**Background**

A small machine builder makes assembly machines to order, each for one customer. This customer, a car supplier, pushes clips into long moulded trims. It needs a gantry assembly press with tooling that rolls in and out, and a supply cabinet on wheels. The builder expects to make about two a year.

**Goals**

- Set twelve clips in one closing, with at least 150 N on each.
- Take a trim about 1.3 m long, 0.6 m deep and 3 mm thick, resting 800 to 1,200 mm above the floor.
- Keep machine time under 20 s a trim, for 100,000 trims a year.
- Mark good trims. One with a missing clip must not pass.
- Carry upper tooling of up to 200 kg.
- Open at least 1,100 mm between upper and lower tooling plates for loading, and 1,700 mm for taller tools.
- Let one person change the tooling without a crane, pushing with no more than 250 N.

**Constraints**

- Floor space with doors shut, cabinet included: 4.2 m wide and 2.0 m deep. Free height: 5.4 m.
- Mass: under 3 t.
- Supplies: 480 V, and air at 5.5 bar. If either fails, nothing may fall.
- The operator loads from the front; tools change at the rear. Safety distances follow ISO 13857 and ISO 13855.
- Service staff need hanging points above the moving parts for hand tackle, 100 kg in all.
- Price to the customer: about US$180,000 with the first set of tooling.

# The design

**What one closing has to push**

A 20 bore cylinder at 5.5 bar gives 314 mm² x 0.55 = 173 N. A 16 bore would give 111 N, too little for a clip. Twelve such cylinders push back with 2.1 kN. I estimate the platen with a 200 kg tool at 4.8 kN. So lifting sizes the main drive, not pressing.

**Two air cylinders, each beside its posts**

Two electric screws would hold any height, but the press needs only a few fixed heights, and two synchronised axes strain the price. I choose air.

One central cylinder would bend the crown over the 2.62 m between post centres: 8.6 kN x 2.62 / 4 = 5.6 kNm. Two cylinders, 130 mm inside the post centres, make 4.3 x 0.13 = 0.56 kNm at each end.

Two 100 bores with 25 mm rods lift 2 x 7,363 mm² x 0.55 = 8.1 kN. Two 80 bores would lift 5.0 kN, almost nothing above the weight. Downward, a regulator holds the cap sides at 2.5 bar, so the press closes with 3.9 + 4.8 = 8.7 kN. The travel is 630 mm down and 665 mm up from the loading height.

A spring-applied lock on each rod holds 8 kN, 16 kN together. With the regulator failed wide open, the load is 8.6 + 4.8 = 13.4 kN. Between strokes, a 25 mm pin also stands under each end of the platen.

**Keeping a 2.3 m platen level**

Nothing couples the cylinders. If one lifts alone, the platen sees 4.05 kN x 1.18 m = 4.8 kNm. Plain guide posts could jam under that, and 100,000 strokes are 126 km a year. Four size 35 ball rails carry eight carriages instead, in two rows 220 mm apart. Shared evenly, each carriage takes 4,800 / 0.22 / 4 = 5.5 kN. The couple puts about 1.2 kNm into a 130 x 130 x 4 post: 15 MPa.

The rails lie on milled pads, against shoulders. Shims, nominally 2 mm, fit the carriages to the welded platen.

**Both tool halves on one cart**

Changing the halves separately would need a crane under the crown. Here the upper half stands on the lower half's posts and both roll out at the rear. The platen comes down to fetch the upper half.

The upper plate is 2,230 x 780 x 25 mm. In steel it would weigh 341 kg, over the tool limit; in aluminium 6061 it weighs 117 kg. Four hardened studs enter the platen, and taper pins draw the tool up to milled pads. If the pins are drawn while a tool hangs, it sinks onto their necks and traps them.

On the cart, two air springs lift the pack 20 mm for rolling. Vented, they leave the press load to two shelves on the side frames. Pins rise from the shelves into one round and one slotted bush in the plate, with 0.06 mm of play across. About 600 kg on castors needs 5,900 N x 0.03 = 180 N to keep it rolling.

**Stop posts, not the trim, take the press force**

Four pairs of 50 mm steel posts meet with the plates 610 mm apart. Even if one pair took all 13.4 kN, the hollow end (50 outside, 27 inside) would see under 10 MPa. Each shelf carries its half 160 mm from its bolted face, 1.1 kNm, on six M16 and two ledges.

The lower plate spans 1,534 mm between the shelves. Under the clip forces it sinks about 0.6 mm at the fixture's guides, which the 25 and 40 mm head strokes take up.

**Holding, checking and marking the trim**

Black acetal nests, which don't scratch, carry the trim on narrow crests. Two air clamps and two acetal shoes hold it. Blades of hardened 42CrMo4, 16 x 4 mm, carry the clips on magnets. Six heads have a 40 mm stroke, which draws the clip back in front of a sensor. The centre fork joins two cylinders on one bar.

A marker that reached over the trim would stand in the heads' way. So the fixture slides back 100 mm on four miniature guides, to a marker behind it. A 25 bore cylinder drives it with 225 N forward and 270 N back. On average each guide carries 0.7 kN: a quarter of the clip forces, and of a fixture of roughly 70 kg. A rodless cylinder runs the marker 600 mm with 270 N.

**Open front and rear, closed sides**

Doors would cost the operator a movement on each trim, so light curtains guard front and rear, on wings that lean outward. The side mesh has slots of 10.2 mm and stands 145 mm from the moving lugs, where ISO 13857 asks for 100. Enclosures hang on the side frames, and the cabinet tucks partly under the left one, to save width.

**Made two a year**

Castings would need patterns for two machines a year. The frame, crown, shelves and platen are S235 tube, bar and cut plate, which keeps cost and mass down. They are welded, stress-relieved and only then milled, so the main seats have stock and are reachable. The large weldments need a bridge mill. Tool plates are routed flat, with tapping and reaming on the drill. Most brackets are sawn bar with holes. The tool locks' studs and pins are turned, hardened and ground. Cylinders, rails, valves, safety controls and enclosures are bought.

**Lines to tools that move**

Air, power and network reach the upper tool through one self-sealing plug. A hanging chain of 29 links takes them on to the lower tool. Chains of 10 and 36 links serve the fixture and the marker. Valve islands on each tool keep the hoses short.

**Build and service**

The side frames stand first, with rails and shelves. The platen is lowered onto its catches, then the crown onto its dowels. Only then are the carriages shimmed, because the crown sets the rails' gauge. The cylinders follow, then the tools, which are built outside and rolled in. Guards, enclosures and controls come last. Then each head is set, and each shoe shimmed, on a sample trim.

**Check against the brief**

- Clip force: 173 N on ten heads before seal friction, a thin margin over 150 N; to be tested. On the fork, three rubber tips share the force with two clips: rigid ones would leave each clip about 346 / 5 = 69 N, too little. So the tips are sprung, with 5 mm of travel and at most 6 N each, 18 N together. That leaves (346 - 18) / 2 = 164 N a clip before seal friction; also to be tested. Friction usually takes about a tenth, which would leave (311 - 18) / 2 = 147 N, too little: the fork needs two cylinders of larger bore.
- Trim size: missed for a trim that keeps its 1.3 m at the clamps, which leave only 1.19 m between them. Each clamp must stand over 110 / 2 = 55 mm farther out, on a longer arm that clears the hanging chain, and the lug that drives the fixture must make way for the right one; to be tested on a sample. Depth: not shown; the fixture plate is 692 mm deep, but the camera on it rises to 928 mm, and its clearance under a 0.6 m trim must be worked out from the trim's shape. Thickness: the shoes are set for 3 mm. Resting height: met, about 895 to 1,055 mm, within 800 to 1,200.
- Machine time: about 13 s from strokes and set speeds; valve delays to be tested. Yearly duty: 100,000 x 13 s is 361 h of running, which a year easily holds; the wear life of cylinders, rod locks and chains is to be worked out from their ratings, and to be tested.
- Missing clips: missed. Six of the twelve are sensed; the four on flat bars and the two on the fork are not. Those six need clip sensors too, perhaps with the 40 mm stroke, and blade tips narrower than the clip, or the sensors would see bare blades. The marker must wait for all twelve signals. Whether the camera can cover some is to be tested.
- Marking good trims: to be tested.
- 200 kg tooling: met, 8.1 kN of lift against 4.8 kN.
- Opening: met, 1,240 mm against 1,100, and 1,905 against 1,700.
- One person's push: 180 N rolling; starting to be tested.
- Space: met, 3.73 x 1.79 m within 4.2 x 2.0, and 4.82 m high under 5.4.
- Mass: estimated at 2.1 to 2.4 t; to be weighed.
- Supplies: met, 480 V and 5.5 bar. Holding after a failure: 16 kN against 13.4 kN by rating; to be tested on the machine.
- ISO 13857: met at the side mesh, 145 mm against 100; other openings to be measured.
- ISO 13855: missed at the marker, as named below. At the closed height the upper tool's plug is about 260 mm inside the rear beams, which allows 0.13 s at 2 m/s; stopping time to be tested. If it is longer, the wings must stand farther out.
- Hanging points: met; 981 N on one M10 is 17 MPa, where even S235 yields at 235.
- Price: not costed; the parts and hours must be priced against US$180,000 before release. Air drive, welded stock sections and bought modules serve it.

Two weak spots remain. The marker's post runs only 50 mm inside the rear beams, too near for the curtain alone to protect a hand. Its 270 N push can injure one, so a fixed cover on the lower tool must keep hands out of the marker's run. Its shape has still to be worked out: it must close the run from behind, above and below, let the chain and the leads through, and stay clear of the beams, which pass about 20 mm behind the chain's tray. And a shoe that stands too low sends the press force through the fixture's small guides. So the shoes end 1 mm above the trim at the closed height, and shims between shoe and bar take up the gap on a sample.

The model that follows doesn't yet have the wider-set clamps, the fork's larger cylinders, the six further clip sensors or the marker's cover. All four hold up its release.

design.py (build123d, millimetres) builds the pieces and their assembly, and ends with product, the parts list, where each made piece names the folder of its shop programs. Its other words: bodies: what moves as one, the first standing still; joins: how the copies of a body hold; joints: a tree, each at 0 in the pose drawn; stops: copies that meet at the end of a range; loops: pins that close a linkage; cables: drawn only; order: each copy with the way it comes from, and how far; show: about six seconds of the product at work; carries: the load of its use; yearly: how many are made in a year; spec: the ratings, loads, sizes and flows of such a product; drives: what moves each axis; tools: tool points with their payload. Part 1 of 7:

FILE: design.py
"""Four-post air press for clip assembly, with a roll-in tool pack and a wheeled supply cabinet."""

import itertools
from collections import defaultdict
from contextlib import contextmanager
from math import ceil, cos, radians, sin, tan
from typing import NamedTuple

from build123d import *


RIGHT, LEFT, BACK, FRONT, UP, DOWN = (1, 0, 0), (-1, 0, 0), (0, 1, 0), (0, -1, 0), (0, 0, 1), (0, 0, -1)
CLEAR = {3: 3.4, 4: 4.5, 5: 5.5, 6: 6.6, 8: 9, 10: 11, 12: 13.5, 16: 17.5}
COARSE = {3: 0.5, 4: 0.7, 5: 0.8, 6: 1, 8: 1.25, 10: 1.5, 12: 1.75, 16: 2, 24: 3}
COUNTERBORE = {3: (6.5, 6.5), 6: (11, 7), 8: (15, 9), 10: (18, 11), 12: (20, 13)}
CAP_HEAD = {3: (5.5, 2.5), 4: (7, 3), 5: (8.5, 4), 6: (10, 5), 8: (13, 6), 10: (16, 8), 12: (18, 10), 16: (24, 14)}  # ISO 4762: head, key
BUTTON_HEAD = {4: (7.6, 2.2, 2.5), 5: (9.5, 2.75, 3), 6: (10.5, 3.3, 4), 8: (14, 4.4, 5), 10: (17.5, 5.5, 6)}  # ISO 7380: head, height, key
NUT = {4: (7, 3.2), 5: (8, 4.7), 6: (10, 5.2), 8: (13, 6.8), 10: (16, 8.4), 16: (24, 14.8), 20: (30, 18), 24: (36, 21.5)}  # ISO 4032: flats, height
LOCK_NUT_H = {4: 5, 5: 6.2, 6: 7, 8: 9.2, 10: 11.4}
WASHER = (10.5, 20, 2)  # ISO 7089
RIVET_NUT, CLINCH_STUD = {6: (9, 14, 8), 8: (11, 17, 10)}, (5, 10)  # hole, length as set, thread
PLATE, PORTHOLE, VENT = 10, 160, 6
FACING = 2  # milled off a datum face after welding
DOWEL_L, DOWEL_FIT = {3: 12, 6: 20, 12: 40}, 0.02  # ISO 2338: reamed so much under where it is pressed, and over where it slips
DIAMOND, DIAMOND_PLAY = (0.4, 0.7), 0.04  # half diagonals of a diamond pin's flanks, in diameters; it takes up 0.12 of pitch either way

# Side frames. Sizes in threes run along x, y and z.
POST, POST_X, POST_Y = 130, 1310, 380
WALL, LIGHT_WALL = 4, 3
POST_Z, CAP_Z = 125, 3205
POST_GAP = 2 * POST_Y - POST
FOOT_PLATE, FOOT_TOE, FOOT_Y, FOOT_CORNER = (140, 405, 30), 315, 270, 20
FOOT_PAD, FOOT_HEX_Z, FOOT_H = 110, 50, 170
GUSSET, GUSSET_X = [(0, 0), (155, 0), (155, 55), (70, 160), (0, 160)], 45
CROSS_W, CROSS_X = 100, 1305
CROSS_H, CROSS_ZS = 120, (200, 1100)
UPPER_CROSS_H, UPPER_CROSS_Z, HEAD_CROSS_H = 150, 2625, 200
CAP_PLATE, CROWN_SCREW = (140, 970, 25 - FACING), (40, 465)
PAD_X, RAIL_Y = 1220, 410
RAIL_PAD, RAIL_PAD_Z = (30, 50, 1880), 1300
SHELF_PAD, SHELF_PAD_Z = (30, 50, 525), 325
PAD_SHOULDER = 5  # left standing beside each rail, and under each shelf
RISER, RISER_Z = (120, 50, 2255), 300
RISER_CAP, RISER_SCREW_X = (120, 50, 25), 40

# Size 35 profile rail and long, narrow carriage.
RAIL, RAIL_Z, RAIL_PITCH, RAIL_END = (29, 34, 1800), 1350, 80, 20
CARRIAGE_H, CARRIAGE_W, CARRIAGE_L, CARRIAGE_CAP, CARRIAGE_GAP = 55, 70, 106, 16, 7.5
CARRIAGE_SCREW, CARRIAGE_ZS = (25, 36), (2135, 2355)
SHIM_T = 2  # each is chosen to suit the welded platen

# Shelves, measured from the top of the shelf at its pads.
SHELF_Z, SHELF_TOP, SHELF_CORNER = 770, (440, 840, 25 - FACING), 40
SHELF_WINDOW, SHELF_WINDOW_AT = (165, 110), (-200, 265)  # clear of the stop posts
SHELF_BACK, SHELF_EAR, SHELF_SEAT_W = (15, 880, 495), (70, 70), 60
SHELF_ROOT, SHELF_INPUTS_Z = SHELF_BACK[0] - FACING, -370
SHELF_BOLT_ZS, SHELF_HOLE_YS, SHELF_HOLE_Z = (-385, -162, 37), (90, 280), -218
CHEEK, CHEEK_Y, CHEEK_CORNER, CHEEK_HOLE_X = (390, 380), 385, 55, -216
SHELF_WEB_H, SHELF_WEB_X, TOE = 340, -305, (80, 70, 20)
GUIDE, GUIDE_X, GUIDE_SCREW_Y, GUIDE_MITRE = (50, 800, 60), 1142, 220, 30
GUIDE_LEAD, GUIDE_HOLE, GUIDE_WELL = (200, 10), 14, (25, 14)  # lead-in at the rear, length and degrees; it is set 2 either way
SEAT_SWITCH, SEAT_SWITCH_AT = (12, 21), (-200, 349)  # under the front edge of a tool that is home and down

# Crown.
CROWN_PLATE, CROWN_CORNER, ROD_HOLE = (295, 970, 25), 50, 70
CROWN_Z, CROWN_EYE_Y = CAP_Z + CAP_PLATE[2] + CROWN_PLATE[2] - FACING, 235
BEAM, BEAM_Y = (2744, 100, 200), 380
BEAM_PAD, BEAM_PAD_X = (80, 120, 20), 920
FORK, FORK_WALL, FORK_X = (200, 850, 100), 5, 425
TIE, TIE_X = 100, 470
BRIDGE_Y, BRIDGE_Z, BRIDGE_H, BRIDGE_CHAMFER, BRIDGE_T = 135, 3400, 295, 100, 6
HOIST_BAR, HOIST_BAR_X, HOIST_BAR_HOLE_Y = (90, 500, 25), 240, 180
VALVE_SHELF, VALVE_SHELF_AT = (240, 90, 10), (65, 285, 3265)
MANIFOLD, MANIFOLD_AT, MANIFOLD_SCREW = (124, 60, 255), (-53, 5), 40
MAIN_VALVE, MAIN_VALVE_Z, VALVE_CAP, VALVE_COIL = (66, 56, 100), 57, 16, (66, 50, 36)
MAIN_PORT_X, WORK_PORT_ZS, BRAKE_PORT_Z, SUPPLY_PORT_Z, FITTING_REACH, FITTING_ARM = 40, (40, 128), 185, 230, 30, 32

# Lift cylinders: ISO 15552, 100 bore, with rod locks.
LIFT_X, LIFT_BORE, LIFT_ROD, LIFT_SQUARE, LIFT_BOLT = 1180, 100, 25, 110, 44.5
LIFT_STROKE, LIFT_CAP, PISTON_H = 1300, 45, 48
TRAVEL, RISE = 630, 665  # from the loading height: down to the stop posts, and up to the top of the rails
LIFT_L = LIFT_STROKE + 2 * LIFT_CAP + PISTON_H
LIFT_PLATE, LIFT_PLATE_SCREW, LIFT_PLATE_BORE = (170, 230, 20), (65, 90), 35
ROD_LOCK, BRAKE_VALVE, BRAKE_VALVE_AT = (115, 115, 115), (36, 50, 36), (30, 12)
LIFT_Z = CROWN_Z + LIFT_PLATE[2] + ROD_LOCK[2]
COUPLER_D, COUPLER_H, COUPLER_THREAD, ROD_THREAD = 56, 90, 28, 40

# Platen, at its loading height.
END_PLATE, END_HOLE_Y, END_HOLE_Z, END_SEAT_W = (20, 930, 365), 280, 180, 95
PLATEN_Z, PLATEN_X = 2060, PAD_X - CARRIAGE_H - SHIM_T - END_PLATE[0] + FACING
FACE_H, FACE_Y, FACE_HOLE_XS, SCALLOP_X, SCALLOP_R = 285, 415, (135, 403, 668, 1014), 926, 22
SIDE_PAD, CENTRE_PAD = (400, 890, 20 - FACING), (160, 200, 20 - FACING)
END_WINDOW, SIDE_PAD_WINDOW, PAD_TONGUE = (340, 270), (290, 700), (100, 220)
PAD_CORNER, PAD_STUD_HOLE, LOCK_SEAT, LOCK_SEAT_Y, LOCK_SEAT_Z = 20, 30, (124, 160), 265, SIDE_PAD[2] - FACING
RIB_H, RIB_X = 80, 765
LUG = (100, 160, 30)
LUG_TOP = PLATEN_Z + END_PLATE[2] + LUG[2]
ROD_END_Z = LUG_TOP + COUPLER_H - COUPLER_THREAD

# Tool locks: ISO 21287 compact cylinders of 32 bore, and DIN 179 bushes
COMPACT, COMPACT_BOLT, COMPACT_STROKE, COMPACT_SHOULDER, COMPACT_THREAD = (47, 47, 69), 16.25, 25, 7, 19
BUSH, BUSH_SEAT, BUSH_RELIEF, BUSH_SLOT = (25, 35.03, 20), 34.98, 1, 4  # one round bush places each tool, and a slotted one squares it
STUD_X, STUD_Y, STUD_SPIGOT, STUD_TONGUE, STUD_EYE_D, STUD_EYE_DROP = 900, 310, (25, 12), (8, 46), 14, 0.5
LOCK_BLOCK, LOCK_NOSE, LOCK_PIN_Z, LOCK_SCREWS, SHOT_BORE = (70, 125, 70), 95, 45, (25, (-45, 18)), 16
PIN_GUIDE, PIN_GUIDE_SCREW, LOCATOR_X, LOCATOR_HOLE = (50, 100, 80), 38, 1000, 40
LOCATOR_Y = PIN_GUIDE_SCREW  # both behind the middle, so that a tool locks one way round only
# Turned outlines: diameter and place along the axis. Necks: diameter, start and end.
LOCK_STUD = [(24, -12), (24.94, -11.5), (24.94, 34), (22, 44), (22, 74), (16, 82)]
# The shot pin's taper draws the tool up to the pads before the stroke ends. A hanging tool sinks onto the neck, and traps the collar.
SHOT_PIN, SHOT_NECK, SHOT_STROKE = [(15, 0), (15.94, 0.5), (15.94, 56), (14, 58), (12, 66), (12, 78), (8, 81)], (9, 66, 75), 22
LOCATING_PIN = [(23, 0), (24.94, 1), (24.94, 84), (19, 94)]
CATCH_X, CATCH_Y, CATCH_T, CATCH_GAP, CATCH_VALVE_AT = 1203, 96, 20, 3, (90, 50)  # a pin under each lift lug at the loading height
CATCH_Z = LUG_TOP - LUG[2] - CATCH_GAP - BUSH[0] / 2
SMALL_VALVE, SMALL_VALVE_SCREW, SHELF_VALVE_AT = (60, 36, 24), 20, (-280, -55)

# Tool plates and stop posts.
TOOL_W, TOOL_T, TOOL_FRONT, TOOL_BACK, TOOL_CORNER = 2230, 25, -355, 425, 30
UPPER_Z, LOWER_Z = PLATEN_Z - TOOL_T, SHELF_Z + TOOL_T
APRON, SPARE_STUD_Y = (1460, 45), -335
DOCK_LUG, DOCK_LUG_X, DOCK_SCREW, BUFFER, BUFFER_Z = (60, 30, 120), 1050, 15, (40, 40, 25), 20  # they meet the rear shelf cheeks
DOCK_STEP = 10  # under the plate the lug stands back from the shelf's edge, which leaves the buffer its stroke
STOP_D, STOP_X, STOP_Y, LOWER_STOP = 50, 1060, 155, 285
UPPER_STOP = UPPER_Z - LOWER_Z - TRAVEL - LOWER_STOP
POST_CONE = [(18.5, -25), (20.04, -22), (20.04, 0), (24.4, 0), (24.4, 10), (10, 31)]
INNER_KEY, INNER_KEY_X, OUTER_KEY, OUTER_KEY_X, KEY_SCREW = (350, 40, 20), 265, (215, 40, 20), 628, 80

# Tool heads: non-rotating cylinders of 20 bore.
HEAD, HEAD_STROKE, HEAD_SHOULDER, HEAD_THREAD, HEAD_SCREW = (40, 26, 85), 25, 9, 16, (15, 20)
BAR_HEADS, BAR_HANGER, BAR_NOSE_Z, HANGER_SCREW = [(529, -195), (405, 20)], (50, 20, 400), 1645, 10
LONG_HEAD = 120  # those on the flat bars have a longer rod bearing
SENSED_HEAD, SENSED_STROKE = 100, 40  # those on the round rods draw their clip back in front of its sensor
HEAD_KINDS = {HEAD[2]: ("Head", HEAD_STROKE), LONG_HEAD: ("Long head", HEAD_STROKE), SENSED_HEAD: ("Sensed head", SENSED_STROKE)}
ROD_HEAD_X, ROD_HEAD_YS, ROD_HANGER, SHORT_HANGER = 610, (-158, 190, 345), (25, 320), (25, 270)
HEAD_FOOT, HEAD_OFFSET, BLADE_WAY = (104, 50, 12), 35, 20
ROD_DOWEL, BAR_DOWEL, FORK_DOWEL = 9, 19, 12
FINGER, FINGER_X, FINGER_SENSOR_Z, SENSOR_BARREL = (20, 35, 78), 19, 12, 55
PRESS_BAR, PRESS_BAR_AT = (45, 50, 402), (480, -158)  # 1 short of the trim, for shims over the shoe
# Outlines give x, z and, where a corner is rounded, its radius.
PRESS_SHOE = [(-20, 0, 8), (22, 0, 8), (22, 14), (17, 25, 7), (22, 36), (22, 70), (-24, 70), (-33, 56, 6), (-33, 34, 6), (-20, 24, 7)]
SHOE_H, SHOE_SCREW_X, SHOE_SENSOR_AT = 70, 5, (-10, 16)
BLADE, BLADE_SHANK, BLADE_CORNER, LONG_BLADE, SHORT_BLADE = (16, 4), (10, 24), 3, 77, 42  # a steel U clip straddles the blade
BLADE_TONGUE = (8, 20)  # a long blade ends narrower than its clip, so that the sensor sees the clip alone
MAGNET, MAGNET_SET_BACK, TIP_SET = (4, 3), 7, 4  # a lock nut keeps the blade's angle
FORK_HANGER, FORK_Y, FORK_NOSE_Z = (50, 40, 432), 100, 1598
FORK_BAR, MIDDLE_SPINDLE_Y, MIDDLE_SPINDLE_OUT = (130, 96, 6), -40, 30
SPINDLE_YOKE, YOKE_Y, YOKE_SCREW_X, SIDE_SPINDLE_X, SIDE_SPINDLE_OUT = [(28, 0), (28, 28, 5), (84, 28), (84, 43)], -27, 17, 75, 13
SPINDLE_L, LONG_SPINDLE_L, SPRUNG_PIN, SPINDLE_TIP = 80, 100, (3, 5), (16, 14)  # the fork's long spindles are sprung, to leave the force to the clips

# Fittings on the tools.
COUPLING, COUPLING_EAR, COUPLING_AT = (70, 50, 45), 45, (-780, 395)
JUNCTION_BOX, JUNCTION_LID, JUNCTION_EAR = (160, 120, 70), 25, 70
UPPER_BOX_AT, LOWER_BOX_AT = (-800, -215), (930, 245)
ISLAND, ISLAND_EAR, UPPER_ISLAND_AT, LOWER_ISLAND_AT = (200, 110, 50), 110, (-20, -190), (200, 130)
INPUT_BLOCK, INPUT_SCREW, UPPER_INPUTS, LOWER_INPUTS = (150, 50, 22), 66, [(280, 270), (-280, 270), (0, 270)], [(-200, 200)]
DUCT, DUCT_PITCH, DUCT_SLOT, DUCT_SCREW, DUCT_BARB = (220, 40, 88), 22, 8, 80, 0.4
UPPER_DUCTS, LOWER_DUCTS = [(-440, 170), (-219, 170), (245, 170)], [(-255, 300), (-34, 300), (187, 300)]

# Shuttle: the fixture slides back on size 15 miniature guides, to bring the part's rear edge to the marker
SHUTTLE_STROKE, SHUTTLE_RAIL, SHUTTLE_RAIL_PITCH = 100, (15, 190, 10), 40
SHUTTLE_BLOCK, SHUTTLE_BLOCK_GAP, SHUTTLE_BLOCK_SCREW, SHUTTLE_X, SHUTTLE_YS = (32, 59, 12), 4, 12.5, 500, (-275, 235)
SHUTTLE_CYLINDER, SHUTTLE_NOSE, SHUTTLE_ROD_OUT, SHUTTLE_AT = (27, 170), (22, 22), 50, (815, 40, 841)  # ISO 6432, 25 bore
SHUTTLE_MOUNT, SHUTTLE_LUG, SHUTTLE_LUG_AT, SHUTTLE_LUG_SCREWS = (45, 20, 70), (95, 20, 30), (783, 119), (-38, -16)
SHUTTLE_COUPLER, SHUTTLE_COUPLER_STUD = (24, 28), 19  # floating joint M10 x 1.25: the guides alone carry the fixture

# Fixture, for a moulding 3 thick. Nest outlines give x from the middle and z from the nest's own seat.
FIXTURE_W, FIXTURE_T, FIXTURE_FRONT, FIXTURE_BACK, FIXTURE_CORNER = 1368, 15, -320, 372, 8
FIXTURE_EARS, FIXTURE_EAR_Y, EJECTOR_NOTCH = (1560, 190), -50, 24
SHUTTLE_Z = LOWER_Z + SHUTTLE_BLOCK_GAP + SHUTTLE_BLOCK[2]
FIXTURE_Z = SHUTTLE_Z + FIXTURE_T
FRONT_BAR, FRONT_BAR_Y, FRONT_BAR_SCREW_XS, FRONT_BAR_SCREW_Y = (1374, 50, 15), -360, (0, 95, 190, 285, 380, 570, 665), -10
EDGE_STRIP, EDGE_STRIP_XS = (FIXTURE_W, 25, 18), (200, 640)
WEAR_BLOCK, WEAR_BLOCK_X = (90, 35, 28), 475  # the shuttle's front stops
NEST_T, NEST_RISER = 40, (120, 40, 55)
NEST_SCREW, NEST_GRIP, NEST_WELL, NEST_DOWEL = 44, 16, 16, 22
WING_NEST = [(452, 0), (610, 0), (610, 42, 7), (636, 42), (636, 68, 7), (690, 104), (690, 114), (660, 114, 60), (535, 48, 120), (452, 48, 10)]
SIDE_NEST = [(340, 0), (505, 0), (505, 84), (460, 75, 120), (377, 36, 18), (370, 14, 7), (340, 14)]
CLAMP_NEST = [(365, 0), (505, 0), (505, 60), (499, 99), (470, 99), (456, 68, 25), (365, 26, 20)]
HORN_NEST = [(420, 0), (540, 0), (540, 54), (506, 54, 7), (498, 174), (470, 164), (464, 108, 7), (448, 102), (448, 54, 7), (420, 54)]
FRONT_NEST = [(433, 0), (522, 0), (522, 54, 7), (585, 54), (585, 128), (485, 84, 200), (433, 70)]
CENTRE_NEST, CENTRE_NEST_T, CENTRE_NEST_Y, CENTRE_NEST_SCREW_Y = [(106, 0), (106, 15), (82, 15, 9), (82, 70), (67, 70), (60, 53, 9)], 60, 82, -12
# Each nest's middle and rows, and its taper: both flanks lean in from a line through x and z, toward a heading, by an angle.
NEST_ROWS = {"Wing nest": (535, (-158, -100)), "Side nest": (425, (20,)), "Clamp nest": (425, (100,)), "Horn nest": (480, (165,)), "Front nest": (490, (-202,))}
NEST_TAPERS = {"Wing nest": (560, 60, 30, 6), "Side nest": (425, 30, 110, 14), "Clamp nest": (425, 50, 90, 10), "Horn nest": (480, 90, 90, 10), "Front nest": (490, 60, 110, 14)}
ANVIL = [(37, 0), (38, 0.5), (38, 152), (20, 176)]
GUIDE_PIN, GUIDE_PIN_AT = [(29, 0), (30, 0.5), (30, 92), (26, 99), (16, 103)], (316, -206)
UPRIGHT_T = 15
PART_STOP, PART_STOP_AT = [(23, 0), (23, 14), (27, 18), (27, 94), (22, 100)], (80, -295)
PART_SENSOR, PART_SENSOR_AT, SENSOR_PLATE = (50, 30, 70), (313, 26), (50, 3, 36)
CAMERA, CAMERA_AT, CAMERA_FOOT, CAMERA_LENS_Z = (52, 40, 86), (70, 215), (46, 36, 16), 63
SENSOR_POST, SENSOR_POST_AT = [(-35, 0), (45, 0), (45, 100, 200), (14, 252, 4), (-35, 248, 4)], (730, -35)
BEAM_SENSOR, BEAM_SENSOR_AT, BEAM_SENSOR_PLUG, SPARE_SENSOR_HOLE = (26, 14, 45), (20, 125), 40, (0, 216)

# Toggle clamps, open. Sizes run from the shaft; the lever's run along it and toward the work.
CLAMP_X, CLAMP_Y, CLAMP_Z, CLAMP_SWING = 645, 100, 1047, 135
CLAMP_HEAD, CLAMP_HEAD_X, CLAMP_TOP, CLAMP_BARREL, CLAMP_SHAFT, CLAMP_SCREW_ZS = (76, 40, 105), 11, 40, 140, 20, (-50, -25)
CLAMP_CAP, CLAMP_BOSS, CLAMP_BOSS_AT = (18, 19, 3), (70, 58), (-41, -64)  # the cap's height at its inner end, middle and outer end
CLAMP_LEVER, CLAMP_CHEEK, CLAMP_HUB, CLAMP_OFFSET = (118, 16), 12, 20, 12
CLAMP_ARM, CLAMP_ARM_START, CLAMP_ARM_SCREWS, CLAMP_REACH = (98, 20, 10), 71, (85, 108), 160
CLAMP_SETTING = 52  # shut, the rubber tip is squeezed by 2
CLAMP_STAND = (20, 50, 208)

# Ejector under the fixture
EJECTOR_Y, EJECTOR_LEG, EJECTOR_LEG_X, EJECTOR_PLATE = -175, (20, 50, 140), 62, (144, 50, 20)
EJECTOR_HEAD = [(21, 0), (22, 0.5), (22, 42), (40, 50), (40, 66), (64, 76), (64, 117), (62, 118)]
EJECTOR_ROD, EJECTOR_BUSH, EJECTOR_BUSH_SEAT = (16, 140), (16.1, 22.04, 15), 22  # r7 in H7


class Chain(NamedTuple):
    """An energy chain: its links' sizes, its end links' screws, and how far one link turns on the next."""

    pitch: float
    width: float
    height: float
    cheek: float
    pin: float
    bar: tuple
    screw: float
    bend: tuple


# Energy chains. Headings of the hanging chain's links, from the lower tool up, in degrees from +y.
HANGING_CHAIN, CHAIN_X, CHAIN_Y = Chain(62.5, 125, 44, 5, 12, (20, 4), 35, (-45, 45)), -950, 596
CHAIN_DROOP = [180, 210, 240, 240, 210]  # from a stand at the rear: the length for the platen's rise
CHAIN_HEADINGS = CHAIN_DROOP + [180] * 4 + [160, 135, 110, 90] + [81] * 15 + [90]
CHAIN_CLOSED = CHAIN_DROOP + [180] * 4 + [170] * 4 + [165, 155, 145, 125, 95, 70, 45, 30, 15, 10, 10, 15, 25, 45, 65]  # with the press closed
CHAIN_FOLLOWERS = (11, 12, *range(15, 21))  # the links that take up the difference on the way there
CHAIN_BRACKET = (200, 40, 100)
CHAIN_STAND_AT, CHAIN_STAND_W, CHAIN_SADDLE = (-872, 390), 60, (140, 40, 15)
# Rolling chains: where each starts, and its links in all, before the bend and round it.
LOOP_CHAIN, LOOP_CHAIN_AT, LOOP_CHAIN_RUN = Chain(40, 60, 26, 3, 8, (14, 3), 12, (-2, 36)), (724, -155), (10, 3, 6)
REAR_CHAIN, REAR_CHAIN_AT, REAR_CHAIN_RUN = Chain(56, 75, 30, 3, 8, (18, 3), 18, (-2, 50)), (-33, 485), (36, 7, 4)
LOOP_BRACKET, LOOP_BRACKET_X, LINE_HOLE, LINE_HOLE_Y = (40, 86), 662, 35, -118  # upright's width, and its arm's reach

# Marker: a rodless cylinder of 25 bore runs it in behind the fixture, on arms that also carry the chains
MARKER_STROKE, MARKER_CYLINDER, MARKER_CAP, MARKER_SLIDE = 600, (800, 40, 40), 36, (110, 45, 24)
MARKER, MARKER_NOZZLE, MARKER_Z = (36, 75, 30), 37, 1004
REAR_ARM, REAR_ARM_Y, REAR_ARM_SCREW_YS, TRAY_POST_X = (50, 274, 15), 497, (-122, -97), -700
TRAY_XS, TRAY_YS, CHAIN_POST, CHAIN_ANCHOR = (-800, -20, 1105), (468, 605, 638), (25, 25, 90), (40, 20, 75)

# Cart.
CART_POST, CART_POST_WALL, CART_X, CART_Y, CART_Z = (70, 70, 545), 4, 570, 270, 150
CART_RAIL, CART_RAIL_ZS, CART_RAIL_OUT = 50, (175, 580), 10
CASTER_PLATE, CASTER_SCREW, CASTER_TOP = (130, 130, 15), 50, (120, 6)
WHEEL_D, WHEEL_W, CASTER_TRAIL, CASTER_RACE, CASTER_TURNS = 100, 50, 35, (88, 22), (55, 70, 70, 70)
POCKET_L, POCKET_X = 120, 315
PANEL_T, PANEL_H, PANEL_Z, FRONT_PANEL_W, END_PANEL_W, PANEL_SCREW = 1.5, 420, 385, 1150, 550, (60, 190)
LEG, LEG_PIN_Z = (60, 60, 210), 653
LEG_PIN, LEG_SLOT, FLOAT = 14, (38, 18), 20  # the plate's ends sag by 3 of this lift
LEG_STOP, LEG_STOP_Z, LEG_STOP_SCREWS = (35, 6, 46), 698, (12, 34)
SPRING_X, SPRING_D, SPRING_BEAD, SPRING_SCREW = 451, 190, (130, 14), 22
SPRING_BRIDGE, SPRING_SEAT = (140, 510, 12), (200, 260, 20)
HAND_VALVE_AT = (-85, 505)
CART_RUN, CART_RUN_PLATEN = 850, -60  # to where it is clear of the shelves, with the platen raised to lift the chain off the plate

# Guards and light curtains.
GUARD_STILE, GUARD_STILE_Y, GUARD_Z, GUARD_RAIL_H = (3, 100, 1740), 350, 800, 40
SILL_XS, SILL_YS, SILL_T, SILL_SCREW_Y = (1200, 1224, 1243, 1378), (353, 383, 313), 3, 280  # its steps past shelf ear, pad and post
GUARD_SCREW_ZS, STRAP_ZS, AIR_STRAP_Z = (830, 2100, 2510), (1195, 1655), 950
MESH_WIRE, MESH_PITCH, MESH_CELLS = 2.5, (51, 12.7), (12, 134)  # slots to ISO 13857
WING_LUG, WING_STILE, WING_STILE_X, WING_STILE_Z = (60, 12, 50), (60, 40, 1860), 1285, 1270
WING_LUG_PITCH, WING_SCREW_ZS = 900, (170, 510, 850)
WING_T, WING_FLANGE, WING_L, WING_LEAN, WING_FOOT, WING_Y, WING_Z = 3, 80, 1890, 9, 88, 600, 340
CURTAIN, CURTAIN_CAP, CURTAIN_AT, CURTAIN_WINDOW = (38, 30, 1620), 60, (60, 28, 95), 16
CURTAIN_SPACER, PANEL_SPACER = (16, 38), (18, 12)
BUTTON_PAD, BUTTON_SCREW, BUTTON_Z = (90, 20, 40), 20, 460
BUTTON_SHELF, BUTTON_SHELF_X, BUTTON_TAB, BUTTON_TAB_HOLE = (245, 120, 4), 74, (96, 48), 32
BUTTON_BOX, BUTTON_BOX_Y, BUTTON_LID, BUTTON_BOX_SCREW, BUTTON_X = (216, 80, 66), -72, 6, 90, 60
STOP_BOX = (80, 80, 66)  # at the rear, where tools are changed

STRAP = (10, 840, 50)
BOX, BOX_Y, BOX_T, BOX_BOLT_X, BOX_WINDOW = (500, 620, 215), -180, 1.5, 160, (410, 530)
BOX_FLOOR_T, GLAND_HOLE, GLANDS = 4, 20.5, [(x, z) for z in (150, 110) for x in range(-180, 181, 60)]
SPARE_GLANDS = {"right": (), "left": (0, 3, 12, 13)}
DOOR, DOOR_GAP, DOOR_LUG, DOOR_SCREW_Y = (460, 580, 30), 0.5, (10, 20, 22), 275
HINGE, HINGE_PIN, HINGE_AT, HINGE_Y, DOOR_SWING = (12, 24), 5, (-238, 10), 265, 160
LATCH_X, LATCH_BARREL, LATCH_CAM, LATCH_RAMP, LATCH_TURN = 185, 26, (37, 16, 4), (6, 3), 90
BACK_PANEL, BACK_PANEL_SCREW = (390, 520, 3), (110, 230)
COLLAR, GASKET, GASKET_SET = (416, 536), (15, 6), 4  # foam strip, squeezed by a third
DIN_L, DIN_W, DIN_H, DIN_SCREW, DIN_YS = 360, 35, 7.5, 150, (110, -130)  # EN 60715 top-hat rail
BUTTON_STEM, EARTH_AT, CABINET_EARTH_AT, LID_EARTH_AT = 36, (-160, -190), (-160, 60), (120, -60)
SWITCH_AT, SWITCH_HOLE = (40, 110), 22.5  # IEC 60947-5-1 hole
PORT, PORT_AT, PORT_WINDOW, PORT_SCREW = (48, 140, 22), (-240, 108), (30, 100), 62
AIR_UNIT_OUT, AIR_UNIT_DROP, AIR_MODULE, AIR_PITCH, AIR_ADAPTER = 80, 45, (84, 70, 64), 80, 17
AIR_BOWL, AIR_GAUGE, GAUGE_OUT, AIR_ELBOW = (62, 185), (52, 22), 56, (36, 23)
DUMP_PILOT, DUMP_PILOT_X, DUMP_COIL = (44, 40, 24), -42, (38, 34, 32)
AIR_HOSE, FERRULE_L, LEAD_COUPLING_L, TIE_FOOT = 25, 66, 80, 24
TOOL_LOOP, SWAG_LOOP, LEAD_LOOP, TIE_LOOP = 29, 23, 6, 34  # cable ties, drawn tight
HOSE_CLAMP, HOSE_CLAMP_EARS, HOSE_CLAMP_STEM = (24, 32, 20), (6, 52), (10, 44)  # it holds the fixed end of the platen's loop
HOSE_CLAMP_PLATE, HOSE_CLAMP_AT = (3, 18, 60), (RISER[0] / 2 + HOSE_CLAMP_STEM[1] - POST_X, 480, 2355)
# The crown's bundles, packed as a tie draws them: each line's diameter, and its place upward and rearward.
LIFT_BUNDLE = {"rod side": (16, -8, 0), "cap side": (16, 8, 0), "brake hose": (6, 0, 7.6), "brake lead": (4, 0, -6)}
SUPPLY_BUNDLE = {"main hose": (20, -4, 0), "valve lead": (7, 4.7, -10.4), "catch hose": (6, 8.2, -4.7), "catch lead": (7, 9.4, 1.9)}
TIE_BAND, TIE_HEAD, THIN_TIE_BAND, THIN_TIE_HEAD = (1.5, 7.6), (8, 9), (1, 3.6), (5, 6)

CABINET, CABINET_AT, CABINET_FLOOR_T, CABINET_LID_H, CABINET_LID_PLAY = (520, 520, 765), (-1760, 60), 5, 40, 0.2
DOLLY, DOLLY_CASTER, CABINET_LID_SCREW = 540, 262, (130, 25)
HOLE_PLUG, HOLE_PLUG_XS, HOLE_PLUG_Z = 16, (-190, 95), 285
PANEL_BAR, PANEL_BAR_Y, ISOLATOR_AT = (CABINET[0] - 2 * BOX_T, 30, 10), 122, (200, 65)
CABINET_GLANDS = [(-180, 180), (-120, 180), (-60, 180)]
TRANSFORMER, TRANSFORMER_SCREW = (200, 160, 220), (80, 95)


# ---------------------------------------------------------------- shared features
class Holes(NamedTuple):
    """Like holes: diameter, the way they run in, their mouths and their depth."""

    d: float
    along: tuple
    at: list
    depth: float
    pitch: float = 0
    blind: bool = False
    ream: bool = False
    sink: float = 0
    bore: tuple = ()


class Pocket(NamedTuple):
    """A milled pocket: length, width and depth, its corner radius, and the plane of its mouth."""

    size: tuple
    r: float
    mouth: Plane


class Seats(NamedTuple):
    """Like milled flats, as the blocks that the cutter takes away: their size, and the points that they stand on."""

    size: tuple
    at: list


def tapped(size, along, at, depth, pitch=0, blind=False):
    return Holes(size, along, at, depth, pitch or COARSE[size], blind)


def clear(size, along, at, depth):
    return Holes(CLEAR[size], along, at, depth)


def counterbored(size, along, at, depth):
    return Holes(CLEAR[size], along, at, depth, bore=COUNTERBORE[size])


def countersunk(size, along, at, depth):
    return Holes(CLEAR[size], along, at, depth, sink=2.25 * size)  # ISO 10642 head


def doweled(size, along, at, pressed=False, through=0):
    return Holes(round(size - DOWEL_FIT if pressed else size + DOWEL_FIT, 2), along, at, through or (DOWEL_L[size] + size) / 2, blind=not through, ream=True)


def for_rivet_nuts(size, along, at, wall):
    return Holes(RIVET_NUT[size][0], along, at, wall, sink=RIVET_NUT[size][0] + 1)


def for_studs(along, at, t):
    return Holes(CLINCH_STUD[0], along, at, t)


def tommy_hole(d, z):
    """For the bar that tightens a round piece on its thread."""
    return Holes(3, BACK, [(0, -d / 2, z)], d)


def both(*sizes):
    """Each size to either side of the middle."""
    return sorted({side * size for size in sizes for side in (-1, 1)})


def grid(*axes):
    return list(itertools.product(*(a if hasattr(a, "__iter__") else [a] for a in axes)))


def facing(point, way):
    return Plane(point, z_dir=way).location


def mouths(holes):
    return [facing(point, -Vector(holes.along)) for point in holes.at]


def point(place, *xyz):
    return tuple(round(v, 3) for v in (place * Pos(*xyz)).position)


def match(spots, holes, z):
    """Where the holes of pieces that stand at these spots meet a plate's face at z."""
    return [(*point(spot, *mouth)[:2], z) for spot in spots for mouth in holes.at]


def drill(*tables):
    for holes in tables:
        with Locations(*mouths(holes)):
            if holes.bore:
                CounterBoreHole(holes.d / 2, holes.bore[0] / 2, holes.bore[1], holes.depth)
            elif holes.sink:
                CounterSinkHole(holes.d / 2, holes.sink / 2, holes.depth, 90)
            else:
                Hole(holes.d / 2, holes.depth)


def block(size, *at, r=0, mode=Mode.ADD):
    """A block standing on each point, with upright corners of radius r."""
    with BuildSketch(*[Plane(p) for p in at or [(0, 0, 0)]]) as outline:
        RectangleRounded(*size[:2], r) if r else Rectangle(*size[:2])
    extrude(outline.sketch, size[2], mode=mode)


def face_off(*tables):
    for flats in tables:
        block(flats.size, *flats.at, mode=Mode.SUBTRACT)


def mill(pocket):
    length, width, depth = pocket.size
    with BuildSketch(pocket.mouth) as outline:
        SlotOverall(length, width) if width == 2 * pocket.r else RectangleRounded(length, width, pocket.r)
    extrude(outline.sketch, -depth, mode=Mode.SUBTRACT)


def boss(d, length, *at, way=UP, sides=0, mode=Mode.ADD):
    """A round or hexagon that runs from each point along way."""
    with BuildSketch(*[Plane(p, z_dir=way) for p in at or [(0, 0, 0)]]) as outline:
        RegularPolygon(d / 2, sides, major_radius=False) if sides else Circle(d / 2)
    extrude(outline.sketch, length, mode=mode)


def flat_bar(size, *holes):
    with BuildPart() as bar:
        with BuildSketch():
            Rectangle(*size[:2])
        extrude(amount=size[2])
        drill(*holes)
    return bar.part


def round_bar(d, length, *holes):
    with BuildPart() as bar:
        with BuildSketch():
            Circle(d / 2)
        extrude(amount=length)
        drill(*holes)
    return bar.part


def box_tube(w, h, length, wall, *holes, across=None):
    """Hollow section: upright from z = 0, or centred on the plane that lies across it."""
    with BuildPart() as tube:
        with BuildSketch(across.offset(-length / 2) if across else Plane.XY):
            RectangleRounded(w, h, 2 * wall)
            RectangleRounded(w - 2 * wall, h - 2 * wall, wall, mode=Mode.SUBTRACT)
        extrude(amount=length)
        drill(*holes)
    return tube.part


def turned(outline, *holes, neck=()):
    with BuildPart() as piece:
        with BuildSketch(Plane.XZ):
            Polygon((0, outline[0][1]), *[(d / 2, z) for d, z in outline], (0, outline[-1][1]), align=None)
            if neck:
                with Locations((neck[0] / 2, neck[1])):
                    Rectangle(neck[0], neck[2] - neck[1], align=Align.MIN, mode=Mode.SUBTRACT)
        revolve(axis=Axis.Z)
        drill(*holes)
    return piece.part


def mirrored(half):
    """A whole outline from its right half."""
    return [*half, *[(-x, *rest) for x, *rest in reversed(half)]]


def profiled(outline, t, *holes, middle=0):
    """An upright plate of this outline."""
    with BuildPart() as piece:
        with BuildSketch(Plane.XZ) as profile:
            Polygon(*[(x - middle, z) for x, z, *_ in outline], align=None)
            for x, z, radius in (corner for corner in outline if len(corner) == 3):
                fillet(profile.vertices().sort_by_distance((x - middle, z, 0))[0], radius)
        extrude(amount=t / 2, both=True)
        drill(*holes)
    return piece.part


def channel(plane, width, depth, t):
    """Section of a sheet folded up on both sides, with an inner radius of one thickness."""
    with BuildSketch(plane) as section:
        RectangleRounded(width, 2 * depth, 2 * t, align=(Align.CENTER, Align.MIN))
        with Locations((0, depth)):
            RectangleRounded(width - 2 * t, 2 * depth - 2 * t, t, mode=Mode.SUBTRACT)
            Rectangle(width, depth, align=(Align.CENTER, Align.MIN), mode=Mode.SUBTRACT)
    return section.sketch


def tray(size, t, *holes):
    with BuildPart() as sheet:
        extrude(channel(Plane.XZ, size[0], size[2], t), size[1] / 2 - 2 * t, both=True)
        extrude(channel(Plane.YZ, size[1], size[2], t), size[0] / 2 - 2 * t, both=True)
        drill(*holes)
    return sheet.part


def vent(height, wall):
    return Holes(VENT, UP, [(0, 0, -height / 2)], wall)


HALF_TURN, FLIP = Rot(0, 0, 180), Rot(180, 0, 0)
SIDES = (Location(), HALF_TURN)


def pair(x, y, z=0):
    """A place on the right, and its fellow on the left, turned to face it."""
    return [Pos(x, y, z), Pos(-x, y, z) * HALF_TURN]


# ---------------------------------------------------------------- side frames
POST_HOLES = for_rivet_nuts(8, LEFT, grid(POST / 2, 0, [z - POST_Z for z in (*GUARD_SCREW_ZS, *STRAP_ZS, AIR_STRAP_Z)]), WALL)
FOOT_PLATE_HOLE = tapped(24, DOWN, [(0, FOOT_Y, FOOT_PLATE[2])], FOOT_PLATE[2])
CROSS_VENT, UPPER_CROSS_VENT, HEAD_CROSS_VENT = (vent(h, LIGHT_WALL) for h in (CROSS_H, UPPER_CROSS_H, HEAD_CROSS_H))
CAP_PLATE_HOLES = tapped(12, DOWN, grid(*map(both, CROWN_SCREW), CAP_PLATE[2]), CAP_PLATE[2])
CAP_PLATE_DOWELS = doweled(12, DOWN, grid(0, both(CROWN_SCREW[1]), CAP_PLATE[2]), pressed=True, through=CAP_PLATE[2])
RAIL_SCREW_ZS = range(RAIL_END, RAIL[2], RAIL_PITCH)
PAD_FACE, LEDGE_H = PAD_SHOULDER - RAIL_PAD[0] / 2, SHELF_Z + SHELF_EAR[1] - SHELF_BACK[2] - SHELF_PAD_Z
RAIL_SEAT = Seats((PAD_SHOULDER, *RAIL_PAD[1:]), [(PAD_FACE - PAD_SHOULDER / 2, (RAIL[1] - RAIL_PAD[1]) / 2, 0)])
SHELF_SEAT = Seats((PAD_SHOULDER, *SHELF_PAD[1:]), [(PAD_FACE - PAD_SHOULDER / 2, 0, LEDGE_H)])
RAIL_PAD_HOLES = tapped(8, RIGHT, grid(PAD_FACE, 0, [RAIL_Z - RAIL_PAD_Z + z for z in RAIL_SCREW_ZS]), 16, blind=True)
SHELF_PAD_HOLES = tapped(16, RIGHT, grid(PAD_FACE, 0, [SHELF_Z - SHELF_PAD_Z + z for z in SHELF_BOLT_ZS]), SHELF_PAD[0] - PAD_SHOULDER)
FRAME_EARTH = tapped(5, DOWN, [(0, 0, SHELF_PAD[2])], 10, blind=True)
RISER_CAP_HOLES = tapped(8, DOWN, grid(both(RISER_SCREW_X), 0, RISER_CAP[2]), RISER_CAP[2])
RISER_LID_HOLES = clear(8, DOWN, RISER_CAP_HOLES.at, RISER_CAP[2])
WING_LUG_HOLE = tapped(8, FRONT, [(0, WING_LUG[1] / 2, WING_LUG[2] / 2)], WING_LUG[1])


def make_post():
    return box_tube(POST, POST, CAP_Z - POST_Z, WALL, POST_HOLES)


def make_foot_plate():
    with BuildPart() as plate:
        with BuildSketch() as outline:
            with Locations((0, FOOT_TOE)):
                Rectangle(*FOOT_PLATE[:2], align=(Align.CENTER, Align.MAX))
            fillet(outline.vertices().group_by(Axis.Y)[-1], FOOT_CORNER)
        extrude(amount=FOOT_PLATE[2])
        drill(FOOT_PLATE_HOLE)
    return plate.part


def make_foot_gusset():
    with BuildPart() as gusset:
        with BuildSketch(Plane.YZ):
            Polygon(*GUSSET, align=None)
        extrude(amount=PLATE / 2, both=True)
    return gusset.part


def make_cross_tube():
    return box_tube(CROSS_W, CROSS_H, POST_GAP, LIGHT_WALL, CROSS_VENT, across=Plane.XZ)


def make_upper_cross_tube():
    return box_tube(CROSS_W, UPPER_CROSS_H, POST_GAP, LIGHT_WALL, UPPER_CROSS_VENT, across=Plane.XZ)


def make_head_cross_tube():
    return box_tube(CROSS_W, HEAD_CROSS_H, POST_GAP, LIGHT_WALL, HEAD_CROSS_VENT, across=Plane.XZ)


def make_cap_plate():
    return flat_bar(CAP_PLATE, CAP_PLATE_HOLES, CAP_PLATE_DOWELS)


def make_rail_pad():
    with BuildPart() as pad:
        block(RAIL_PAD)
        face_off(RAIL_SEAT)
        drill(RAIL_PAD_HOLES)
    return pad.part


def make_shelf_pad():
    with BuildPart() as pad:
        block(SHELF_PAD)
        face_off(SHELF_SEAT)
        drill(SHELF_PAD_HOLES, FRAME_EARTH)
    return pad.part


def make_riser():
    return box_tube(*RISER, LIGHT_WALL)


def make_riser_cap():
    return flat_bar(RISER_CAP, RISER_CAP_HOLES)


def make_riser_lid():
    return flat_bar(RISER_CAP, RISER_LID_HOLES)


def make_wing_lug():
    return flat_bar(WING_LUG, WING_LUG_HOLE)


def make_levelling_foot():
    with BuildPart() as foot:
        with BuildSketch(Plane.XZ):
            Polygon((0, 0), (FOOT_PAD / 2, 0), (FOOT_PAD / 2, 10), (42, 19), (18, 28), (0, 28), align=None)
        revolve(axis=Axis.Z)
        boss(NUT[24][0], FOOT_HEX_Z, sides=6)
        boss(24, FOOT_H)
    return foot.part


# ---------------------------------------------------------------- linear guides
RAIL_HOLES = Holes(9, RIGHT, grid(-RAIL[0], 0, RAIL_SCREW_ZS), RAIL[0], bore=(14, 12))
CARRIAGE_HOLES = tapped(8, RIGHT, grid(-CARRIAGE_H, *map(both, CARRIAGE_SCREW)), 12)
CARRIAGE_CAP_SCREWS = clear(4, DOWN, grid(-20, both(26), CARRIAGE_CAP), CARRIAGE_CAP)
CARRIAGE_END_THREADS = [tapped(4, (0, 0, -end), [(x, y, end * CARRIAGE_L / 2) for x, y, _ in CARRIAGE_CAP_SCREWS.at], 11) for end in (-1, 1)]


def rail_section(play=0):
    high, half = RAIL[0] + play, RAIL[1] / 2 + play
    flank = [(0, half), (-8, half), (-12, half - 4), (-16, half - 4), (-20, half), (-high + 2, half), (-high, half - 2)]
    with BuildSketch() as section:
        Polygon(*flank, *[(x, -y) for x, y in reversed(flank)], align=None)
    return section.sketch


def make_rail():
    with BuildPart() as rail:
        extrude(rail_section(), RAIL[2])
        drill(RAIL_HOLES)
    return rail.part


def make_carriage():
    with BuildPart() as carriage:
        block((CARRIAGE_H - CARRIAGE_GAP, CARRIAGE_W, CARRIAGE_L), (-(CARRIAGE_H + CARRIAGE_GAP) / 2, 0, -CARRIAGE_L / 2), r=2)
        extrude(rail_section(0.03), CARRIAGE_L, both=True, mode=Mode.SUBTRACT)
        boss(7, CARRIAGE_W + 3, *grid(-38, -(CARRIAGE_W + 3) / 2, both(CARRIAGE_L / 2 - 8)), way=BACK)  # plugs of the side grease ports
        drill(CARRIAGE_HOLES, *CARRIAGE_END_THREADS)
    return carriage.part


def make_carriage_shim():
    with BuildPart() as shim:
        with BuildSketch(Plane.YZ.offset(-CARRIAGE_H)):
            RectangleRounded(CARRIAGE_W, CARRIAGE_L, SHIM_T)
            with Locations(*grid(*map(both, CARRIAGE_SCREW))):
                Circle(CLEAR[8] / 2, mode=Mode.SUBTRACT)
        extrude(amount=-SHIM_T)
    return shim.part


def make_carriage_cap():
    with BuildPart() as cap:
        block((CARRIAGE_H - CARRIAGE_GAP - 2, CARRIAGE_W - 2, CARRIAGE_CAP), (-(CARRIAGE_H + CARRIAGE_GAP) / 2, 0, 0), r=4)
        extrude(rail_section(0.1), CARRIAGE_CAP, mode=Mode.SUBTRACT)
        boss(7, 8, (-42, 0, CARRIAGE_CAP), sides=6)  # grease nipple
        drill(CARRIAGE_CAP_SCREWS)
    return cap.part


# ---------------------------------------------------------------- shelves
SHELF_BOLT_HOLES = clear(16, RIGHT, grid(-SHELF_ROOT, both(RAIL_Y), SHELF_BOLT_ZS), SHELF_ROOT)
SHELF_BACK_SEATS = Seats((FACING, SHELF_SEAT_W, SHELF_BACK[2]), grid(FACING / 2, both((SHELF_BACK[1] - SHELF_SEAT_W) / 2), SHELF_EAR[1] - SHELF_BACK[2]))
GUIDE_HOLES = Holes(GUIDE_HOLE, DOWN, grid(0, both(0, GUIDE_SCREW_Y), GUIDE[2]), GUIDE[2], bore=GUIDE_WELL)
GUIDE_UNDER_WELLS = Holes(GUIDE_WELL[0], UP, grid(0, both(0, GUIDE_SCREW_Y), 0), GUIDE_WELL[1], blind=True)  # the left guide lies the other way up
INPUT_SCREWS = clear(6, DOWN, grid(both(INPUT_SCREW), 0, 4), 4)
INPUTS_ON_SHELF = Plane((-SHELF_ROOT, 0, SHELF_INPUTS_Z), FRONT, LEFT).location
SHELF_INPUT_THREADS = tapped(6, RIGHT, [point(INPUTS_ON_SHELF, x, y) for x, y, _ in INPUT_SCREWS.at], SHELF_BACK[0])
SILL_THREADS = tapped(6, DOWN, grid(FACING - SHELF_BACK[0] / 2, both(0, SILL_SCREW_Y), SHELF_BACK[0]), 16, blind=True)
PIN_GUIDE_SCREWS = clear(8, UP, grid(0, both(PIN_GUIDE_SCREW), 0), PIN_GUIDE[2])
PIN_GUIDE_VENT = Holes(3, RIGHT, [(-PIN_GUIDE[0] / 2, 0, 5)], PIN_GUIDE[0] / 2)

PIN_GUIDE_HOLES = [PIN_GUIDE_SCREWS, PIN_GUIDE_VENT, Holes(BUSH[0], UP, [(0, 0, 0)], PIN_GUIDE[2], ream=True, sink=BUSH[0] + 2),
                   tapped(5, UP, grid(both(COMPACT_BOLT), both(COMPACT_BOLT), 0), 14, blind=True)]
GUIDE_ON_SHELF = Pos(GUIDE_X - PAD_X, 0)
LOCKS_ON_SHELF = {rear: Pos(LOCATOR_X - PAD_X, rear * LOCATOR_Y, -SHELF_TOP[2] - PIN_GUIDE[2]) for rear in (-1, 1)}  # a shelf serves on either side
SEAT_SWITCH_HOLES = tapped(SEAT_SWITCH[0], UP, grid(SEAT_SWITCH_AT[0], both(SEAT_SWITCH_AT[1]), -SHELF_TOP[2]), SHELF_TOP[2], 1)
SHELF_TOP_HOLES = [tapped(10, DOWN, match([GUIDE_ON_SHELF], GUIDE_HOLES, 0), SHELF_TOP[2]), SEAT_SWITCH_HOLES,
                   tapped(8, DOWN, sorted(set(match(LOCKS_ON_SHELF.values(), PIN_GUIDE_SCREWS, 0))), SHELF_TOP[2])]
CATCH_THREADS = [tapped(8, BACK, grid(0, -CATCH_T / 2, both(PIN_GUIDE_SCREW)), CATCH_T),
                 tapped(5, BACK, grid(CATCH_VALVE_AT[0], -CATCH_T / 2, [CATCH_VALVE_AT[1] + z for z in both(SMALL_VALVE_SCREW)]), CATCH_T)]
CHEEK_HOLES = tapped(5, BACK, grid([SHELF_VALVE_AT[0] + x for x in both(SMALL_VALVE_SCREW)], -PLATE / 2, SHELF_VALVE_AT[1]), PLATE)


def make_shelf_back():
    t, width, height = SHELF_BACK
    with BuildPart() as plate:
        with BuildSketch(Plane.YZ.offset(FACING)):
            with Locations((0, SHELF_EAR[1])):
                Rectangle(width, height, align=(Align.CENTER, Align.MAX))
                RectangleRounded(width - 2 * SHELF_EAR[0], 2 * (SHELF_EAR[1] - t), t, mode=Mode.SUBTRACT)
            with Locations(*grid(both(*SHELF_HOLE_YS), SHELF_HOLE_Z)):
                Circle(PORTHOLE / 2, mode=Mode.SUBTRACT)
        extrude(amount=-t)
        face_off(SHELF_BACK_SEATS)
        drill(SHELF_BOLT_HOLES, SILL_THREADS, SHELF_INPUT_THREADS)
    return plate.part


def make_shelf_top():
    with BuildPart() as plate:
        with BuildSketch() as outline:
            with Locations((-SHELF_ROOT, 0)):
                Rectangle(*SHELF_TOP[:2], align=(Align.MAX, Align.CENTER))
            fillet(outline.vertices().group_by(Axis.X)[0], SHELF_CORNER)
            with Locations(*grid(LOCATOR_X - PAD_X, both(LOCATOR_Y))):
                Circle(LOCATOR_HOLE / 2, mode=Mode.SUBTRACT)
            with Locations(*grid(SHELF_WINDOW_AT[0], both(SHELF_WINDOW_AT[1]))):
                RectangleRounded(*SHELF_WINDOW, SHELF_CORNER, mode=Mode.SUBTRACT)
        extrude(amount=-SHELF_TOP[2])
        drill(*SHELF_TOP_HOLES)
    return plate.part


def make_shelf_cheek():
    with BuildPart() as plate:
        with BuildSketch(Plane.XZ) as outline:
            with Locations((-SHELF_ROOT, -SHELF_TOP[2])):
                Rectangle(*CHEEK, align=Align.MAX)
            fillet(outline.vertices().group_by(Axis.X)[0].sort_by(Axis.Y)[0], CHEEK_CORNER)
            with Locations((CHEEK_HOLE_X, SHELF_HOLE_Z)):
                Circle(PORTHOLE / 2, mode=Mode.SUBTRACT)
        extrude(amount=PLATE / 2, both=True)
        drill(CHEEK_HOLES)
    return plate.part


def make_shelf_web():
    with BuildPart() as plate:
        with BuildSketch(Plane.YZ):
            with Locations((0, -SHELF_TOP[2])):
                Rectangle(2 * CHEEK_Y - PLATE, SHELF_WEB_H, align=(Align.CENTER, Align.MAX))
            with Locations((0, SHELF_HOLE_Z)):
                Circle(PORTHOLE / 2, mode=Mode.SUBTRACT)
        extrude(amount=BRIDGE_T / 2, both=True)
    return plate.part


def make_shelf_toe():
    return flat_bar(TOE)


def make_cart_guide():
    half, end, mitre, (lead, angle) = GUIDE[0] / 2, GUIDE[1] / 2, GUIDE[0] / 2 * tan(radians(GUIDE_MITRE)), GUIDE_LEAD
    with BuildPart() as guide:
        with BuildSketch():
            Polygon((-half, mitre - end), (half, -mitre - end), (half, end), (lead * tan(radians(angle)) - half, end), (-half, end - lead), align=None)
        extrude(amount=GUIDE[2])
        drill(GUIDE_HOLES, GUIDE_UNDER_WELLS)
    return guide.part


def make_catch_plate():
    inner, top = PIN_GUIDE[0] / 2, UPPER_CROSS_Z - UPPER_CROSS_H / 2 - CATCH_Z
    near, far = (CROSS_X + side * (CROSS_W / 2 - 2 * LIGHT_WALL) - CATCH_X for side in (-1, 1))
    low, high = both(PIN_GUIDE[1] / 2 + PLATE)
    with BuildPart() as plate:
        with BuildSketch(Plane.XZ):
            Polygon((-inner, low), (near, low), (far, high), (far, top), (near, top), (-inner, high), align=None)
            Circle(PAD_STUD_HOLE / 2, mode=Mode.SUBTRACT)
        extrude(amount=CATCH_T / 2, both=True)
        drill(*CATCH_THREADS)
    return plate.part


# ---------------------------------------------------------------- crown
CROWN_BOLT_HOLES = clear(12, DOWN, grid(*map(both, CROWN_SCREW), CROWN_PLATE[2]), CROWN_PLATE[2])
LIFT_PLATE_SCREWS = clear(12, DOWN, grid(*map(both, LIFT_PLATE_SCREW), LIFT_PLATE[2]), LIFT_PLATE[2])
LIFT_BOLTS = grid(both(LIFT_BOLT), both(LIFT_BOLT), 0)
LIFT_PLATE_BOLTS = counterbored(10, UP, LIFT_BOLTS, LIFT_PLATE[2])
LIFT_PLATE_HOLES = [LIFT_PLATE_SCREWS, LIFT_PLATE_BOLTS, Holes(LIFT_PLATE_BORE, UP, [(0, 0, 0)], LIFT_PLATE[2])]
CROWN_PLATE_HOLES = [CROWN_BOLT_HOLES, tapped(12, DOWN, match([Pos(LIFT_X - POST_X, 0)], LIFT_PLATE_SCREWS, CROWN_PLATE[2]), CROWN_PLATE[2]),
                     doweled(12, DOWN, match(SIDES[:1], CAP_PLATE_DOWELS, CROWN_PLATE[2]), through=CROWN_PLATE[2]),
                     tapped(16, DOWN, grid(LIFT_X - LIFT_PLATE_SCREW[0] - POST_X, both(CROWN_EYE_Y), CROWN_PLATE[2]), CROWN_PLATE[2])]  # for lifting eyes
CROWN_SEAT = Seats((CAP_PLATE[0] + 2 * PLATE, CROWN_PLATE[1], FACING), [(0, 0, 0)])
HOIST_BAR_HOLES = tapped(10, UP, grid(0, both(HOIST_BAR_HOLE_Y), 0), 14, blind=True)
TIE_VENT = vent(TIE, WALL)
BEAM_CAP_VENT = Holes(VENT, RIGHT, [(0, 0, 0)], LIGHT_WALL)
MANIFOLD_THREADS = tapped(8, UP, grid(both(MANIFOLD_SCREW), 0, 0), 14)
WORK_PORTS, FEED_PORTS = (tapped(21, BACK, [(x, -MANIFOLD[1] / 2, z) for x, z in ports], 14, 1.814)  # G1/2
                          for ports in (grid((MAIN_PORT_X, -MAIN_PORT_X), WORK_PORT_ZS), ((MAIN_PORT_X, BRAKE_PORT_Z), (-MAIN_PORT_X, SUPPLY_PORT_Z))))
EXHAUST_PORT = tapped(21, BACK, [(0, -MAIN_VALVE[1] / 2, 0)], 14, 1.814)  # G1/2
REGULATOR_PORT = tapped(21, DOWN, [(0, 0, MANIFOLD[2])], 14, 1.814)  # G1/2, in the way to the cap sides
VALVE_SHELF_HOLES = countersunk(8, UP, match([Pos(*MANIFOLD_AT)], MANIFOLD_THREADS, 0), VALVE_SHELF[2])


def make_crown_plate():
    with BuildPart() as plate:
        with BuildSketch() as outline:
            with Locations((CAP_PLATE[0] / 2, 0)):
                Rectangle(*CROWN_PLATE[:2], align=(Align.MAX, Align.CENTER))
            fillet(outline.vertices().group_by(Axis.X)[0], CROWN_CORNER)
            with Locations((LIFT_X - POST_X, 0)):
                Circle(ROD_HOLE / 2, mode=Mode.SUBTRACT)
        extrude(amount=CROWN_PLATE[2])
        face_off(CROWN_SEAT)
        drill(*CROWN_PLATE_HOLES)
    return plate.part


def make_crown_beam():
    return box_tube(*BEAM[1:], BEAM[0], WALL, across=Plane.YZ)


def make_beam_cap():
    with BuildPart() as cap:
        with BuildSketch(Plane.YZ):
            RectangleRounded(BEAM[1] - WALL, BEAM[2] - WALL, 1.5 * WALL)
        extrude(amount=LIGHT_WALL)
        drill(BEAM_CAP_VENT)
    return cap.part


def make_beam_pad():
    return flat_bar(BEAM_PAD)


def make_fork_tube():
    return box_tube(FORK[0], FORK[2], FORK[1], FORK_WALL, across=Plane.XZ)


def make_crown_tie():
    return box_tube(TIE, TIE, 2 * BEAM_Y - BEAM[1], WALL, TIE_VENT, across=Plane.XZ)


def make_bridge_web():
    inner, outer, ledge = TIE_X - TIE / 2, TIE_X + TIE / 2, CROWN_Z + BEAM[2] - 2 * WALL - BRIDGE_Z
    half = [(inner, 0), (inner, ledge), (outer, ledge), (outer, BRIDGE_H - BRIDGE_CHAMFER), (outer - BRIDGE_CHAMFER, BRIDGE_H)]
    with BuildPart() as web:
        with BuildSketch(Plane.XZ) as outline:
            Polygon(*half, *[(-x, z) for x, z in reversed(half)], align=None)
            fillet(outline.vertices().group_by(Axis.Y)[-1], CROWN_CORNER)
        extrude(amount=BRIDGE_T / 2, both=True)
    return web.part


def make_bridge_floor():
    return flat_bar((2 * TIE_X - TIE, 2 * (BRIDGE_Y + PLATE), BRIDGE_T))


def make_bar_hanger_web():
    height = BRIDGE_Z - BRIDGE_T - CROWN_Z - HOIST_BAR[2]
    foot = HOIST_BAR[1] / 2 - 2 * PLATE
    with BuildPart() as web:
        with BuildSketch(Plane.YZ):
            Polygon((-foot, 0), (foot, 0), (BRIDGE_Y, height), (-BRIDGE_Y, height), align=None)
        extrude(amount=PLATE / 2, both=True)
    return web.part


def make_crown_bar():
    return flat_bar(HOIST_BAR, HOIST_BAR_HOLES)


def make_valve_shelf():
    return flat_bar(VALVE_SHELF, VALVE_SHELF_HOLES)


def make_valve_manifold():
    """The valve's sub-base: two ports for each cylinder, with a channel between their rows."""
    width, depth, height = MANIFOLD
    with BuildPart() as manifold:
        with BuildSketch() as section:
            Rectangle(width, depth)
            chamfer(section.vertices(), 4)
            with Locations(*grid(0, both(depth / 2))):
                RectangleRounded(MAIN_PORT_X - 4, 16, 6, mode=Mode.SUBTRACT)
        extrude(amount=height)
        boss(20, 4, *grid(-width / 2, 0, WORK_PORT_ZS), way=LEFT, sides=6)  # plugs of the cross drillings
        drill(MANIFOLD_THREADS, WORK_PORTS, FEED_PORTS, REGULATOR_PORT)
    return manifold.part


def make_main_valve():
    """The spool's housing, upright, with a pilot cap at each end."""
    width, depth, height = MAIN_VALVE
    with BuildPart() as valve:
        with BuildSketch() as section:
            Rectangle(width, depth)
            fillet(section.vertices().group_by(Axis.X)[-1], 16)
        extrude(amount=height / 2)
        with BuildSketch(Plane.XY.offset(height / 2)):
            RectangleRounded(width - 6, depth - 4, 14)
        extrude(amount=VALVE_CAP, taper=12)
        boss(10, 6, (width / 2, 0, height / 3), way=RIGHT)  # screw heads
        mirror(about=Plane.XY)
        drill(EXHAUST_PORT)
    return valve.part
